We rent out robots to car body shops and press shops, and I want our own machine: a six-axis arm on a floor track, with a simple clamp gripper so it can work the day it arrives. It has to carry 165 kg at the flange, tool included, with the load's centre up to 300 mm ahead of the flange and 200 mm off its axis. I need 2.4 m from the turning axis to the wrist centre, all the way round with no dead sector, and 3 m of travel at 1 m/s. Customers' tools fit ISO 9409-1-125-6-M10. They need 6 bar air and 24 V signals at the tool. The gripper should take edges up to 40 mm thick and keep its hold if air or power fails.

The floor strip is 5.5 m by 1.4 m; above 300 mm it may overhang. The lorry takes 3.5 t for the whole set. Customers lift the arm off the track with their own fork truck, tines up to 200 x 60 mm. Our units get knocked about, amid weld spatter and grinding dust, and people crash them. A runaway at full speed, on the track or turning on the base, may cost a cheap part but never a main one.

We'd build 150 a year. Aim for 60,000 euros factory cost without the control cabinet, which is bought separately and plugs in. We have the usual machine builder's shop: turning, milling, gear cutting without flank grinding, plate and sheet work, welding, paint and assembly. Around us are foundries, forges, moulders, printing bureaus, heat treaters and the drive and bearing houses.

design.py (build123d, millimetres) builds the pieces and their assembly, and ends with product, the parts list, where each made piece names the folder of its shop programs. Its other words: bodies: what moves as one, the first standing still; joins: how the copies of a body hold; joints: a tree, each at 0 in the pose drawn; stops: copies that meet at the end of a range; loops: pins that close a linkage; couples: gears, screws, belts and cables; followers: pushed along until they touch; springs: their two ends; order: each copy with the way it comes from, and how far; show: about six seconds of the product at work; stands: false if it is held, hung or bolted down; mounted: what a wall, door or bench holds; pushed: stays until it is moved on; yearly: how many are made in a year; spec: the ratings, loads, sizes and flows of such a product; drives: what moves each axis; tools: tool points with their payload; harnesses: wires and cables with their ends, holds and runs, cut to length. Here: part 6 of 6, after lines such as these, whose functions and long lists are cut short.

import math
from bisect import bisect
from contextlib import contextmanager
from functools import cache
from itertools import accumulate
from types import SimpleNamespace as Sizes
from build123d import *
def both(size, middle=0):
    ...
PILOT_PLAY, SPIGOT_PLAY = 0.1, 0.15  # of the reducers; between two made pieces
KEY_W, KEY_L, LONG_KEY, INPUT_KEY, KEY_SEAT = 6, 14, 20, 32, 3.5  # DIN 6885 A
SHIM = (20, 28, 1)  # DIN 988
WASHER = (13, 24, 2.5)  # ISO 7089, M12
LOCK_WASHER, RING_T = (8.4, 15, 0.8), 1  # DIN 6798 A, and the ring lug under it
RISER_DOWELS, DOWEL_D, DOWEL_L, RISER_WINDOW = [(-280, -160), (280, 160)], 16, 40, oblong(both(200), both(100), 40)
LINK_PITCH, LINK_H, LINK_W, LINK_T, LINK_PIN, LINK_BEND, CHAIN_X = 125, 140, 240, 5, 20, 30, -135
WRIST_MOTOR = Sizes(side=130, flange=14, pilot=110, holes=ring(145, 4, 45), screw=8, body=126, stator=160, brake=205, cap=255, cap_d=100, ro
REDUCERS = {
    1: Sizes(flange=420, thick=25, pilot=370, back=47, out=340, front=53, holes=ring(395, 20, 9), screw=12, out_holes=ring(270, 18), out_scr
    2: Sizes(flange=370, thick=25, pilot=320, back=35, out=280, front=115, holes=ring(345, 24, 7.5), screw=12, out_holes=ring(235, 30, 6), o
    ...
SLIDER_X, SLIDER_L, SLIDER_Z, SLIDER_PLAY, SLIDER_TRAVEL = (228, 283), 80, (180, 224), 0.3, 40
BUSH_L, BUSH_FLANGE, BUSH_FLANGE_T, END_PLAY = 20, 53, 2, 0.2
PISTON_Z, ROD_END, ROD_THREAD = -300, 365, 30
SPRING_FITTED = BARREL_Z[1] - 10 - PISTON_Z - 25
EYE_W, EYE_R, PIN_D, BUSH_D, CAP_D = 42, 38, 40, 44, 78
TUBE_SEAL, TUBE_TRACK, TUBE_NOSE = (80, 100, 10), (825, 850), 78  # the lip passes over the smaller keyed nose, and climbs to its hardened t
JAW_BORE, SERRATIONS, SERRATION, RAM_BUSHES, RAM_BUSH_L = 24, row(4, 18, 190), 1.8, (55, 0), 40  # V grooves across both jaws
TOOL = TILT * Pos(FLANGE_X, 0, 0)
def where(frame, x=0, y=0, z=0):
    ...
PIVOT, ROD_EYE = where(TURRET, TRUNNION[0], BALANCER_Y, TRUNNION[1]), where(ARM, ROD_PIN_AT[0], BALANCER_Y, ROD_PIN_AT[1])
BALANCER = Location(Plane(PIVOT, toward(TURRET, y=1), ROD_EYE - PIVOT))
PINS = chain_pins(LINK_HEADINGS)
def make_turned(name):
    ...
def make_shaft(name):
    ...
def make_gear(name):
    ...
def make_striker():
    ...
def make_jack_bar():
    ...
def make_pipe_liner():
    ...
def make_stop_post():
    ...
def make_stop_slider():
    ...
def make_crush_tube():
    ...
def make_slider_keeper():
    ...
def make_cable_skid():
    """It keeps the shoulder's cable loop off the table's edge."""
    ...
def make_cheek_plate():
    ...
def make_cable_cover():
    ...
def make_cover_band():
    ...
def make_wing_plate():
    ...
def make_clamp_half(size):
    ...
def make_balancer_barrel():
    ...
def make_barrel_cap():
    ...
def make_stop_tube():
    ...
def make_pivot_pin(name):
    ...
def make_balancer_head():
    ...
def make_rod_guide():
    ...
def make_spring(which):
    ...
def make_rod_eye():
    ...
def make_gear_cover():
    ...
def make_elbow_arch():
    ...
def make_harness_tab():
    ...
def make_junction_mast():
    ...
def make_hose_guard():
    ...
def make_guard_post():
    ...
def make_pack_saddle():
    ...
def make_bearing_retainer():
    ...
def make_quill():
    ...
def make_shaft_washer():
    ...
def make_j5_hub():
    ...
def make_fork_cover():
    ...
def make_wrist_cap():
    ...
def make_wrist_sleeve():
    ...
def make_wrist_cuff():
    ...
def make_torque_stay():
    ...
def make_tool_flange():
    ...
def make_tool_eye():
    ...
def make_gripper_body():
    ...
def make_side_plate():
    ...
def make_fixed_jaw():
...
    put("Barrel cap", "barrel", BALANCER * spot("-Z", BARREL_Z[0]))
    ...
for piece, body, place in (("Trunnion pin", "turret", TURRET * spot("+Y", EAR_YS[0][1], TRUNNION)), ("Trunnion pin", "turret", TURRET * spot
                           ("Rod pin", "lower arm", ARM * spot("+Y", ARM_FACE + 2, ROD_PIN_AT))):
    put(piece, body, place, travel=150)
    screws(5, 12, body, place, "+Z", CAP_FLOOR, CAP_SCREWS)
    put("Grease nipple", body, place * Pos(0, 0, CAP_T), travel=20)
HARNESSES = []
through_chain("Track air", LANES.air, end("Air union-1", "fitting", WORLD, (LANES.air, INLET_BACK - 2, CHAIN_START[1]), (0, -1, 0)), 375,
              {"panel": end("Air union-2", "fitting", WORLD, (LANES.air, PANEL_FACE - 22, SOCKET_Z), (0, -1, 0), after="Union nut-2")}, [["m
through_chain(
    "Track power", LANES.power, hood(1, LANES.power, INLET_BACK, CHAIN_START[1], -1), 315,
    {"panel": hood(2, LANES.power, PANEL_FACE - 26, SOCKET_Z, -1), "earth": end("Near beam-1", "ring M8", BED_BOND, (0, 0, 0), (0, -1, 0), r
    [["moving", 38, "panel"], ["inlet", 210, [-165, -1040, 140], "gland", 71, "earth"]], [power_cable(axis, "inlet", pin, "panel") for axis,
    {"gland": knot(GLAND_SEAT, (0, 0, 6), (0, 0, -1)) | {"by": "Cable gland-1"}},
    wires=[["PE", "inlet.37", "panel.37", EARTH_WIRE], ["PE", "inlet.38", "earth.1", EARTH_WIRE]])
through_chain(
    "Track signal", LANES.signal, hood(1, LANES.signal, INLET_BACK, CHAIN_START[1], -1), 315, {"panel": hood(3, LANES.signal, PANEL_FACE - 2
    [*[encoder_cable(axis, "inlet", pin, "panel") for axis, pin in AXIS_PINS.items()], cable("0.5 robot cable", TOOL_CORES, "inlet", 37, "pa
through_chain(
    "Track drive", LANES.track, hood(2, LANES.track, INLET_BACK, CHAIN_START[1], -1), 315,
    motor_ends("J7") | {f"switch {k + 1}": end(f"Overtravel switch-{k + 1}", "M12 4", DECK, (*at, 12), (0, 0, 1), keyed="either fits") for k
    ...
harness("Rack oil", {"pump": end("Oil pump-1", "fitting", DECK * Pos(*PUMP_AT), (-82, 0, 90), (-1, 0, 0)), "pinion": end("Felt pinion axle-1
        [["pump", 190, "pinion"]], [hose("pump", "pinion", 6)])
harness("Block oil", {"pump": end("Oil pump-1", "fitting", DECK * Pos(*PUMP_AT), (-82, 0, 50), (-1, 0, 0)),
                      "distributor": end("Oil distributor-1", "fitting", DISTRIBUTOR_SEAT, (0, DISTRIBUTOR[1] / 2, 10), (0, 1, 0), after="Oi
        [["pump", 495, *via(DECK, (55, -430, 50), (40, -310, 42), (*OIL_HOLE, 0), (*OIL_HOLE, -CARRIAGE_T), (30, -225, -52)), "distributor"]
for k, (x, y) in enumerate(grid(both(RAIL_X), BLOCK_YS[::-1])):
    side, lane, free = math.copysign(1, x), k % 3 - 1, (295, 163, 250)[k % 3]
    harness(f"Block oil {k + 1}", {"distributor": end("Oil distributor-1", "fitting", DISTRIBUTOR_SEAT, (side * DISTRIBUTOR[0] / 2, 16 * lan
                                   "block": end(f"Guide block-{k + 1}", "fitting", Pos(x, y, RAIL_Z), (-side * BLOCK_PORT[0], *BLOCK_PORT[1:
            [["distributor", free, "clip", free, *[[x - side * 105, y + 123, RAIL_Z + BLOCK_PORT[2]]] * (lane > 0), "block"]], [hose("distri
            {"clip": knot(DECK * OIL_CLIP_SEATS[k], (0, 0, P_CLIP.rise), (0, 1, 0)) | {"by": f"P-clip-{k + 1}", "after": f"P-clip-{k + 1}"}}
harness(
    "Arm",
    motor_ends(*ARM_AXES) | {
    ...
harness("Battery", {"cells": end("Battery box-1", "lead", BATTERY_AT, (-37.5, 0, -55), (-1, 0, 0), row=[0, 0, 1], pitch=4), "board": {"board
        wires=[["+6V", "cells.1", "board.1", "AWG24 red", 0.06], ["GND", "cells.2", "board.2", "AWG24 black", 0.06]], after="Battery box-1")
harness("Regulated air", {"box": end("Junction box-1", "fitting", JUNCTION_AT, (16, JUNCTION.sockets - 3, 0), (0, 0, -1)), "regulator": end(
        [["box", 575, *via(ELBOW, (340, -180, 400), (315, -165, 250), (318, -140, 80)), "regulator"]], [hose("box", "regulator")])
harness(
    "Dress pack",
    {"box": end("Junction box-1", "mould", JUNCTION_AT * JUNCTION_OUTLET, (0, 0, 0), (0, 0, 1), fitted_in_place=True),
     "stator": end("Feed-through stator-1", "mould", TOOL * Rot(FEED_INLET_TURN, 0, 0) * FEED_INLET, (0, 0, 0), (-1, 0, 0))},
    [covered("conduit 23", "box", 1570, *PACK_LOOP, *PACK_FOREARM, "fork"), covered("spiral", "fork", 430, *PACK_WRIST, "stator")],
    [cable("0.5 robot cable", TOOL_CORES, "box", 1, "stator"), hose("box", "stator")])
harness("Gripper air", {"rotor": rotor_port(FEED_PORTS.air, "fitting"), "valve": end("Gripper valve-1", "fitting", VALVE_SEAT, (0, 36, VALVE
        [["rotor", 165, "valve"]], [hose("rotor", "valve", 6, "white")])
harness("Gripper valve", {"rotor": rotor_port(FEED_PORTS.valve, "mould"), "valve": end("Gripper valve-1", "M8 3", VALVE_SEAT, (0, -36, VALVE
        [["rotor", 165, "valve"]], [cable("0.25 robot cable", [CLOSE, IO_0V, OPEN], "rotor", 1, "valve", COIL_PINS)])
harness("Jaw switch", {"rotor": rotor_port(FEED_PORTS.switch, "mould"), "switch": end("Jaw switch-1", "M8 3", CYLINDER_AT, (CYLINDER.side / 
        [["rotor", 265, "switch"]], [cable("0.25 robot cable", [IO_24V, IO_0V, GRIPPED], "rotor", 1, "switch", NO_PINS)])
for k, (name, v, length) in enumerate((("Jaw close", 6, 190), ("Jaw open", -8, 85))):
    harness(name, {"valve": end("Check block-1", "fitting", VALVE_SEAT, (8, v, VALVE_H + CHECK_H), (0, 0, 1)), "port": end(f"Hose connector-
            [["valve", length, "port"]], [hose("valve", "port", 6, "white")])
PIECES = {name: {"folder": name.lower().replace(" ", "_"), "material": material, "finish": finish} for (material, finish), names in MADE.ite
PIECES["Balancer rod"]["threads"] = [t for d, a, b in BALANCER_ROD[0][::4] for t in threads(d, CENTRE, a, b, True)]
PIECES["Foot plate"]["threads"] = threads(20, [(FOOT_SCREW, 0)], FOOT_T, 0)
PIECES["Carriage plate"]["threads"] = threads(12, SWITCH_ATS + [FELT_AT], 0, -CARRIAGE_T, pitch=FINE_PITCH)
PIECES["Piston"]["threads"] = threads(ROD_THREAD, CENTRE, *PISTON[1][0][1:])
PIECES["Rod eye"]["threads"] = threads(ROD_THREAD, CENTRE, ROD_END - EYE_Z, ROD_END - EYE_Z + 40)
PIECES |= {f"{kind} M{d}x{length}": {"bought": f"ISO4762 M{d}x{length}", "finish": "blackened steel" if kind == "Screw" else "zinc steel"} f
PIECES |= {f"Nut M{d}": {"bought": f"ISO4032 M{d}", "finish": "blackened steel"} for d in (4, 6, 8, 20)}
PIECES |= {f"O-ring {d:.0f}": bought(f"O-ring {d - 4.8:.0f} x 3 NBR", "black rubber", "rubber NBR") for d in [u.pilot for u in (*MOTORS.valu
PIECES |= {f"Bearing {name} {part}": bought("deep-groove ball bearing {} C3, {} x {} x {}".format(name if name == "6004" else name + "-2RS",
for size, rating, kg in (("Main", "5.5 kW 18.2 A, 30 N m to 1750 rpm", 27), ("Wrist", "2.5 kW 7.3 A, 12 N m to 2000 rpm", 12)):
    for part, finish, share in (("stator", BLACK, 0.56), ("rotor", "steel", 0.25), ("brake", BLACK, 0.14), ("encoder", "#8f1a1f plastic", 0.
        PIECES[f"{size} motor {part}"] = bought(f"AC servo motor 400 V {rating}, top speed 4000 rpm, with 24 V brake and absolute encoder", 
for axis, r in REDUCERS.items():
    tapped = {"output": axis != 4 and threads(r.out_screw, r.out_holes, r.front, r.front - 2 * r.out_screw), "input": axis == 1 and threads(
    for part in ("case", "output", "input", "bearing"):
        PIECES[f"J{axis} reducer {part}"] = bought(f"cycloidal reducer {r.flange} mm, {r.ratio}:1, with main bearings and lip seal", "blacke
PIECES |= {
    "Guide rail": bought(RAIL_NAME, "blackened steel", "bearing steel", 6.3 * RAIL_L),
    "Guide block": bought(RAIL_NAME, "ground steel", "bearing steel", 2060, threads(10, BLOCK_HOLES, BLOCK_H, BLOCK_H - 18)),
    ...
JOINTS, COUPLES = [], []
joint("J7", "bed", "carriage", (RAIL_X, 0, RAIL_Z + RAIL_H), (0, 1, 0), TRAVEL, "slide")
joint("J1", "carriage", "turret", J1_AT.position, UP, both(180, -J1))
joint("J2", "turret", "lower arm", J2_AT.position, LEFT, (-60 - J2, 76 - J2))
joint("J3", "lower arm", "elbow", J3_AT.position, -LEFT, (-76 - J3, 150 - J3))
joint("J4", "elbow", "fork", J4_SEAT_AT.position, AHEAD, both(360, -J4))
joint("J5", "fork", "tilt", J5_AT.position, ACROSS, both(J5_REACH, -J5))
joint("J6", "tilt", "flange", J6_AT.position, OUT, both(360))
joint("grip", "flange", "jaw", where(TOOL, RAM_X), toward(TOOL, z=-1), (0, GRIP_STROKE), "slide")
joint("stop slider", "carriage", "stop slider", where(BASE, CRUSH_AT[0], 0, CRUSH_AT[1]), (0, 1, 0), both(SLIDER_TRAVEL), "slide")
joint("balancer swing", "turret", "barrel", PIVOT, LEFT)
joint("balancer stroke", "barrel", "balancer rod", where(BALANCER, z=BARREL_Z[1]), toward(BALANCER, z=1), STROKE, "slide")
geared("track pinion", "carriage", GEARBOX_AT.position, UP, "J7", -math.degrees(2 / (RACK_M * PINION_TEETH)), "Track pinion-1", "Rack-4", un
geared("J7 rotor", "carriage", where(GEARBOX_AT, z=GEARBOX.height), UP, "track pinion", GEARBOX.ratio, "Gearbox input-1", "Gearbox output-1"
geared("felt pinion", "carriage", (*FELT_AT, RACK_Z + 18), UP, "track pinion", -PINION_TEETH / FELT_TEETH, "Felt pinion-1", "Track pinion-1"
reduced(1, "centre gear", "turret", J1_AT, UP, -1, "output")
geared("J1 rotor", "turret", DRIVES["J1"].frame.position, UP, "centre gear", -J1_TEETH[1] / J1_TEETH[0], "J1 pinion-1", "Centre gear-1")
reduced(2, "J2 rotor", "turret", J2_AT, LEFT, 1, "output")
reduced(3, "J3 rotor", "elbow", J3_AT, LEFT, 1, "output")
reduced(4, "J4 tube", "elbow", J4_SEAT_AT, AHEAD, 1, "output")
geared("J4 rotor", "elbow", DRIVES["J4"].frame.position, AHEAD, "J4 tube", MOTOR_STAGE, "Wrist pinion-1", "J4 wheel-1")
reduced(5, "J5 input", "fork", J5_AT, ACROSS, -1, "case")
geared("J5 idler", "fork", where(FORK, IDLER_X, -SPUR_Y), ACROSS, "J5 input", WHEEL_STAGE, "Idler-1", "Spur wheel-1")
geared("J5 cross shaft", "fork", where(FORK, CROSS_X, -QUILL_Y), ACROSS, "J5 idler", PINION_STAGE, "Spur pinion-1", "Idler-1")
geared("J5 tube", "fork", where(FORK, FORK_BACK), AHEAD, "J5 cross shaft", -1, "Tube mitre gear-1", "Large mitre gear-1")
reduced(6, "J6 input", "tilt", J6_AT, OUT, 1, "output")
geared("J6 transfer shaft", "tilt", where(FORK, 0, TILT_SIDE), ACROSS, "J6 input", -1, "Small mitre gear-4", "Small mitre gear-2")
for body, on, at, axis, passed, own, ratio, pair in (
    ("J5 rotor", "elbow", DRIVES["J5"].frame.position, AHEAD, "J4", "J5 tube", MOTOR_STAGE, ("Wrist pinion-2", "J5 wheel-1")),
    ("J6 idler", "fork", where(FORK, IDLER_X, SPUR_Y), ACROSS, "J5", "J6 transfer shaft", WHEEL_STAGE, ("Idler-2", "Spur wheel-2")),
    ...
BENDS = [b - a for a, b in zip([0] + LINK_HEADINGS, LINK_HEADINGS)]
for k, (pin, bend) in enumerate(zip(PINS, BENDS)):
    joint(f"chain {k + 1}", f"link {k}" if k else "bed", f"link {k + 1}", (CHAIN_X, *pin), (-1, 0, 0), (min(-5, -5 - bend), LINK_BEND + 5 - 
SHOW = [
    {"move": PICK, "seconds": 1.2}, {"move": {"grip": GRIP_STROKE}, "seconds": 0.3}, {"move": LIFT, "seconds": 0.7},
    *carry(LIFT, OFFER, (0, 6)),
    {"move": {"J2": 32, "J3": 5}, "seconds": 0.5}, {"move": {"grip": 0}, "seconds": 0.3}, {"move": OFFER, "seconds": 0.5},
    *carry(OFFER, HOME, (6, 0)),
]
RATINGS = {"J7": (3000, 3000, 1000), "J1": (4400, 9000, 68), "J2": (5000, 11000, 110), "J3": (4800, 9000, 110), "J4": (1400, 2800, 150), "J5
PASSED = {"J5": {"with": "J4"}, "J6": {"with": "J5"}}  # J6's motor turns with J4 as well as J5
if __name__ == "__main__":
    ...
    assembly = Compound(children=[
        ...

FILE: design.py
        *[place * make_bearing("6914", "cage") for place in PLACES["Bearing 6914 cage"]],  # Bearing 6914 cage
        *[place * make_reducer(6, "case") for place in PLACES["J6 reducer case"]],  # J6 reducer case
        *[place * make_reducer(6, "output") for place in PLACES["J6 reducer output"]],  # J6 reducer output
        *[place * make_reducer(6, "input") for place in PLACES["J6 reducer input"]],  # J6 reducer input
        *[place * make_reducer(6, "bearing") for place in PLACES["J6 reducer bearing"]],  # J6 reducer bearing
        *[place * make_o_ring(REDUCERS[6].pilot) for place in PLACES["O-ring 150"]],  # O-ring 150
        *[place * make_quill() for place in PLACES["Quill"]],  # Quill
        *[place * make_bearing("6004", "outer") for place in PLACES["Bearing 6004 outer"]],  # Bearing 6004 outer
        *[place * make_bearing("6004", "inner") for place in PLACES["Bearing 6004 inner"]],  # Bearing 6004 inner
        *[place * make_bearing("6004", "cage") for place in PLACES["Bearing 6004 cage"]],  # Bearing 6004 cage
        *[place * make_shaft("Cross shaft") for place in PLACES["Cross shaft"]],  # Cross shaft
        *[place * make_key(LONG_KEY) for place in PLACES["Parallel key 20"]],  # Parallel key 20
        *[place * make_shaft("Short cross shaft") for place in PLACES["Short cross shaft"]],  # Short cross shaft
        *[place * make_shaft("J5 input shaft") for place in PLACES["J5 input shaft"]],  # J5 input shaft
        *[place * make_key(INPUT_KEY) for place in PLACES["Parallel key 32"]],  # Parallel key 32
        *[place * make_shaft_washer() for place in PLACES["Shaft washer"]],  # Shaft washer
        *[place * make_ring(SHIM[0] + PILOT_PLAY, *SHIM[1:]) for place in PLACES["Shim ring"]],  # Shim ring
        *[place * make_mitre("large") for place in PLACES["Large mitre gear"]],  # Large mitre gear
        *[place * make_gear("Spur pinion") for place in PLACES["Spur pinion"]],  # Spur pinion
        *[place * make_gear("Spur wheel") for place in PLACES["Spur wheel"]],  # Spur wheel
        *[place * make_turned("Idler pin") for place in PLACES["Idler pin"]],  # Idler pin
        *[place * make_gear("Idler") for place in PLACES["Idler"]],  # Idler
        *[place * make_fork_cover() for place in PLACES["Fork cover"]],  # Fork cover
        *[place * make_tool_flange() for place in PLACES["Tool flange"]],  # Tool flange
        *[place * make_gear("J5 wheel") for place in PLACES["J5 wheel"]],  # J5 wheel
        *[place * make_motor("Wrist", "stator") for place in PLACES["Wrist motor stator"]],  # Wrist motor stator
        *[place * make_motor("Wrist", "rotor") for place in PLACES["Wrist motor rotor"]],  # Wrist motor rotor
        *[place * make_motor("Wrist", "brake") for place in PLACES["Wrist motor brake"]],  # Wrist motor brake
        *[place * make_motor("Wrist", "encoder") for place in PLACES["Wrist motor encoder"]],  # Wrist motor encoder
        *[place * make_motor("Wrist", "bearing") for place in PLACES["Wrist motor bearing"]],  # Wrist motor bearing
        *[place * make_o_ring(WRIST_MOTOR.pilot) for place in PLACES["O-ring 110"]],  # O-ring 110
        *[place * make_gear("Wrist pinion") for place in PLACES["Wrist pinion"]],  # Wrist pinion
        *[place * make_ring(0, 10, 20) for place in PLACES["Dowel pin"]],  # Dowel pin
        *[place * make_wrist_cap() for place in PLACES["Wrist cap"]],  # Wrist cap
        *[place * make_wrist_sleeve() for place in PLACES["Wrist sleeve"]],  # Wrist sleeve
        *[place * make_wrist_cuff() for place in PLACES["Wrist cuff"]],  # Wrist cuff
        *[place * make_feed_through("rotor") for place in PLACES["Feed-through rotor"]],  # Feed-through rotor
        *[place * make_feed_through("stator") for place in PLACES["Feed-through stator"]],  # Feed-through stator
        *[place * make_torque_stay() for place in PLACES["Torque stay"]],  # Torque stay
        *[place * make_tool_eye() for place in PLACES["Tool eye"]],  # Tool eye
        *[place * make_gripper_body() for place in PLACES["Gripper body"]],  # Gripper body
        *[place * make_bush(30, 34, RAM_BUSH_L) for place in PLACES["Ram bush"]],  # Ram bush
        *[place * make_cylinder("body") for place in PLACES["Gripper cylinder"]],  # Gripper cylinder
        *[place * make_cylinder("rod") for place in PLACES["Gripper piston rod"]],  # Gripper piston rod
        *[place * make_hose_connector() for place in PLACES["Hose connector"]],  # Hose connector
        *[place * make_turned("Ram") for place in PLACES["Ram"]],  # Ram
        *[place * make_moving_jaw() for place in PLACES["Moving jaw"]],  # Moving jaw
        *[place * make_side_plate() for place in PLACES["Side plate"]],  # Side plate
        *[place * make_fixed_jaw() for place in PLACES["Fixed jaw"]],  # Fixed jaw
        *[place * make_valve() for place in PLACES["Gripper valve"]],  # Gripper valve
        *[place * make_elbow_arch() for place in PLACES["Elbow arch"]],  # Elbow arch
        *[place * make_junction_mast() for place in PLACES["Junction mast"]],  # Junction mast
        *[place * make_guard_post() for place in PLACES["Guard post"]],  # Guard post
        *[place * make_hose_guard() for place in PLACES["Hose guard"]],  # Hose guard
        *[place * make_junction_box() for place in PLACES["Junction box"]],  # Junction box
        *[place * make_regulator() for place in PLACES["Air regulator"]],  # Air regulator
        *[place * make_wing_plate() for place in PLACES["Wing plate"]],  # Wing plate
        *[place * make_harness_tab() for place in PLACES["Harness tab"]],  # Harness tab
        *[place * make_clamp_half("large") for place in PLACES["Large clamp half"]],  # Large clamp half
        *[place * make_cable_cover() for place in PLACES["Cable cover"]],  # Cable cover
        *[place * make_nut(6, 10, 5.2) for place in PLACES["Nut M6"]],  # Nut M6
        *[place * make_cover_band() for place in PLACES["Cover band"]],  # Cover band
        *[place * make_clamp_half("hose") for place in PLACES["Hose clamp half"]],  # Hose clamp half
        *[place * make_clamp_half("wing") for place in PLACES["Wing clamp half"]],  # Wing clamp half
        *[place * make_clamp_half("lined") for place in PLACES["Lined clamp half"]],  # Lined clamp half
        *[place * make_sleeve_half("lined") for place in PLACES["Clamp liner half"]],  # Clamp liner half
        *[place * make_balancer_barrel() for place in PLACES["Balancer barrel"]],  # Balancer barrel
        *[place * make_barrel_cap() for place in PLACES["Barrel cap"]],  # Barrel cap
        *[place * make_bush(PIN_D, BUSH_D, BUSH_L, flanged=True) for place in PLACES["Trunnion bush"]],  # Trunnion bush
        *[place * make_turned("Piston") for place in PLACES["Piston"]],  # Piston
        *[place * make_stop_tube() for place in PLACES["Stop tube"]],  # Stop tube
        *[place * make_turned("Balancer rod") for place in PLACES["Balancer rod"]],  # Balancer rod
        *[place * make_spring("inner") for place in PLACES["Inner spring"]],  # Inner spring
        *[place * make_spring("outer") for place in PLACES["Outer spring"]],  # Outer spring
        *[place * make_balancer_head() for place in PLACES["Balancer head"]],  # Balancer head
        *[place * make_rod_guide() for place in PLACES["Rod guide"]],  # Rod guide
        *[place * make_bush(50, 55, 40) for place in PLACES["Guide bush"]],  # Guide bush
        *[place * make_rod_eye() for place in PLACES["Rod eye"]],  # Rod eye
        *[place * make_bush(PIN_D, BUSH_D, BUSH_L, flanged=True) for place in PLACES["Eye bush"]],  # Eye bush
        *[place * make_pivot_pin("Trunnion pin") for place in PLACES["Trunnion pin"]],  # Trunnion pin
        *[place * make_pivot_pin("Rod pin") for place in PLACES["Rod pin"]],  # Rod pin
        *[place * make_socket("10B") for place in PLACES["Heavy-duty socket 10B"]],  # Heavy-duty socket 10B
        *[place * make_socket("24B") for place in PLACES["Heavy-duty socket 24B"]],  # Heavy-duty socket 24B
        *[place * make_backup_socket() for place in PLACES["Backup socket"]],  # Backup socket
        *[place * make_nut(8, 11, 3) for place in PLACES["Socket nut"]],  # Socket nut
        *[place * make_ring(0, 8, 50) for place in PLACES["Rack dowel"]],  # Rack dowel
        *[place * make_ring(0, DOWEL_D, DOWEL_L) for place in PLACES["Riser dowel"]],  # Riser dowel
        *[place * make_striker() for place in PLACES["Striker"]],  # Striker
        *[place * make_jack_bar() for place in PLACES["Jack bar"]],  # Jack bar
        *[place * make_oil_distributor() for place in PLACES["Oil distributor"]],  # Oil distributor
        *[place * make_p_clip() for place in PLACES["P-clip"]],  # P-clip
        *[place * make_pack_saddle() for place in PLACES["Pack saddle"]],  # Pack saddle
        *[place * make_stop_post() for place in PLACES["Stop post"]],  # Stop post
        *[place * make_stop_slider() for place in PLACES["Stop slider"]],  # Stop slider
        *[place * make_crush_tube() for place in PLACES["Crush tube"]],  # Crush tube
        *[place * make_slider_keeper() for place in PLACES["Slider keeper"]],  # Slider keeper
        *[place * make_pipe_liner() for place in PLACES["Pipe liner"]],  # Pipe liner
        *[place * make_cable_skid() for place in PLACES["Cable skid"]],  # Cable skid
        *[place * make_cheek_plate() for place in PLACES["Cheek plate"]],  # Cheek plate
        *[place * make_gear_cover() for place in PLACES["Gear cover"]],  # Gear cover
        *[place * make_bumper() for place in PLACES["Elbow bumper"]],  # Elbow bumper
        *[place * make_bearing_retainer() for place in PLACES["Bearing retainer"]],  # Bearing retainer
        *[place * make_lip_seal(*TUBE_SEAL) for place in PLACES["Tube seal"]],  # Tube seal
        *[place * make_turned("Mitre spacer") for place in PLACES["Mitre spacer"]],  # Mitre spacer
        *[place * make_j5_hub() for place in PLACES["J5 hub"]],  # J5 hub
        *[place * make_ring(*WASHER) for place in PLACES["Washer M12"]],  # Washer M12
        *[place * make_ring(*LOCK_WASHER) for place in PLACES["Lock washer"]],  # Lock washer
        *[place * make_cylinder("switch") for place in PLACES["Jaw switch"]],  # Jaw switch
        *[place * make_check_block() for place in PLACES["Check block"]],  # Check block
        *[place * make_ring(50, 60, 7) for place in PLACES["Rod wiper"]],  # Rod wiper
        *[place * make_circlip(20) for place in PLACES["Circlip 20"]],  # Circlip 20
        *[place * make_circlip(37) for place in PLACES["Circlip 37"]],  # Circlip 37
        *[place * make_circlip(42) for place in PLACES["Circlip 42"]],  # Circlip 42
        *[place * make_circlip(48) for place in PLACES["Circlip 48"]],  # Circlip 48
        *[place * make_circlip(50) for place in PLACES["Circlip 50"]],  # Circlip 50
        *[place * make_circlip(65) for place in PLACES["Circlip 65"]],  # Circlip 65
        *[place * make_circlip(80) for place in PLACES["Circlip 80"]],  # Circlip 80
        *[place * make_screw(3, 6) for place in PLACES["Screw M3x6"]],  # Screw M3x6
        *[place * make_screw(4, 12) for place in PLACES["Screw M4x12"]],  # Screw M4x12
        *[place * make_screw(4, 45) for place in PLACES["Screw M4x45"]],  # Screw M4x45
        *[place * make_screw(5, 10) for place in PLACES["Screw M5x10"]],  # Screw M5x10
        *[place * make_screw(5, 12) for place in PLACES["Screw M5x12"]],  # Screw M5x12
        *[place * make_screw(5, 16) for place in PLACES["Screw M5x16"]],  # Screw M5x16
        *[place * make_screw(6, 10) for place in PLACES["Screw M6x10"]],  # Screw M6x10
        *[place * make_screw(6, 12) for place in PLACES["Screw M6x12"]],  # Screw M6x12
        *[place * make_screw(6, 16) for place in PLACES["Screw M6x16"]],  # Screw M6x16
        *[place * make_screw(6, 20) for place in PLACES["Screw M6x20"]],  # Screw M6x20
        *[place * make_screw(6, 30) for place in PLACES["Screw M6x30"]],  # Screw M6x30
        *[place * make_screw(6, 45) for place in PLACES["Screw M6x45"]],  # Screw M6x45
        *[place * make_screw(6, 50) for place in PLACES["Screw M6x50"]],  # Screw M6x50
        *[place * make_screw(6, 55) for place in PLACES["Screw M6x55"]],  # Screw M6x55
        *[place * make_screw(6, 60) for place in PLACES["Screw M6x60"]],  # Screw M6x60
        *[place * make_screw(6, 70) for place in PLACES["Screw M6x70"]],  # Screw M6x70
        *[place * make_screw(6, 75) for place in PLACES["Screw M6x75"]],  # Screw M6x75
        *[place * make_screw(6, 100) for place in PLACES["Screw M6x100"]],  # Screw M6x100
        *[place * make_screw(4, 10) for place in PLACES["Screw M4x10"]],  # Screw M4x10
        *[place * make_screw(5, 20) for place in PLACES["Screw M5x20"]],  # Screw M5x20
        *[place * make_screw(8, 45) for place in PLACES["Screw M8x45"]],  # Screw M8x45
        *[place * make_screw(8, 12) for place in PLACES["Screw M8x12"]],  # Screw M8x12
        *[place * make_screw(8, 16) for place in PLACES["Screw M8x16"]],  # Screw M8x16
        *[place * make_screw(8, 20) for place in PLACES["Screw M8x20"]],  # Screw M8x20
        *[place * make_screw(8, 25) for place in PLACES["Screw M8x25"]],  # Screw M8x25
        *[place * make_screw(8, 30) for place in PLACES["Screw M8x30"]],  # Screw M8x30
        *[place * make_screw(8, 35) for place in PLACES["Screw M8x35"]],  # Screw M8x35
        *[place * make_screw(8, 55) for place in PLACES["Screw M8x55"]],  # Screw M8x55
        *[place * make_screw(8, 90) for place in PLACES["Screw M8x90"]],  # Screw M8x90
        *[place * make_screw(10, 35) for place in PLACES["Screw M10x35"]],  # Screw M10x35
        *[place * make_screw(10, 40) for place in PLACES["Screw M10x40"]],  # Screw M10x40
        *[place * make_screw(10, 45) for place in PLACES["Screw M10x45"]],  # Screw M10x45
        *[place * make_screw(10, 50) for place in PLACES["Screw M10x50"]],  # Screw M10x50
        *[place * make_screw(10, 110) for place in PLACES["Screw M10x110"]],  # Screw M10x110
        *[place * make_screw(12, 35) for place in PLACES["Screw M12x35"]],  # Screw M12x35
        *[place * make_screw(12, 40) for place in PLACES["Screw M12x40"]],  # Screw M12x40
        *[place * make_screw(12, 45) for place in PLACES["Screw M12x45"]],  # Screw M12x45
        *[place * make_screw(12, 50) for place in PLACES["Screw M12x50"]],  # Screw M12x50
        *[place * make_screw(12, 55) for place in PLACES["Screw M12x55"]],  # Screw M12x55
        *[place * make_screw(12, 60) for place in PLACES["Screw M12x60"]],  # Screw M12x60
        *[place * make_screw(16, 30) for place in PLACES["Screw M16x30"]],  # Screw M16x30
        *[place * make_screw(16, 45) for place in PLACES["Screw M16x45"]],  # Screw M16x45
        *[place * make_screw(16, 60) for place in PLACES["Screw M16x60"]],  # Screw M16x60
        *[place * make_screw(20, 50) for place in PLACES["Screw M20x50"]],  # Screw M20x50
        *[place * make_screw(20, 55) for place in PLACES["Screw M20x55"]],  # Screw M20x55
        *[place * make_screw(6, 120) for place in PLACES["Plated screw M6x120"]],  # Plated screw M6x120
        *[place * make_screw(10, 20) for place in PLACES["Plated screw M10x20"]],  # Plated screw M10x20
        *[place * make_screw(12, 60) for place in PLACES["Plated screw M12x60"]],  # Plated screw M12x60
    ])

product = {
    "name": "Six-axis arm on a seventh-axis floor track",
    "yearly": 150,
    "pieces": PIECES,
    "bodies": BODIES,
    "joins": JOINS,
    "joints": JOINTS,
    "couples": COUPLES,
    "followers": [{"joint": "stop slider", "between": ["Stop slider-1", "Stop post-1"], "pushed": True}],
    "stops": [{"joint": "stop slider", "at": at, "between": [f"Crush tube-{k}", "Base-1"]} for k, at in enumerate(both(SLIDER_TRAVEL), 1)],
    "loops": [{"between": ["balancer rod", "lower arm"], "at": list(ROD_EYE), "axis": list(LEFT)},
              {"between": [f"link {len(BENDS)}", "carriage"], "at": [CHAIN_X, *PINS[-1]], "axis": [1, 0, 0]}],
    "springs": [{"copy": f"{name} spring-1", "from": ["balancer rod", list(where(BALANCER, z=PISTON_Z + 25))], "to": ["barrel", list(where(BALANCER, z=PISTON_Z + 25 + SPRING_FITTED))]} for name in ("Inner", "Outer")],
    "drives": [*[{"joint": name, "by": [DRIVES[name].stator, DRIVES[name].rotor], "rated": rated, "peak": peak, "speed": speed, "brake": True, **PASSED.get(name, {})}
                 for name, (rated, peak, speed) in RATINGS.items()],
               {"joint": "grip", "by": ["Gripper cylinder-1", "Gripper piston rod-1"], "rated": 1550, "peak": 1870, "speed": 200}],
    "tools": [{"on": "Tool flange-1", "at": list(TOOL.position), "payload_kg": 165}],
    "harnesses": HARNESSES,
    "order": ORDER,
    "show": SHOW,
    "stands": False,
    "mounted": [f"Foot plate-{k + 1}" for k in range(len(FOOT_ATS))],
    "spec": {"grams": 2950000,  # the arm's 1170 kg; bed, carriage and gripper are an estimate
             "mates": [["Tool flange-1", "PCD 125"]],
             "loads": [{"on": "Tool flange-1", "newtons": 1620, "way": [0, 0, -1], "at": list(TOOL.position)}]},
}
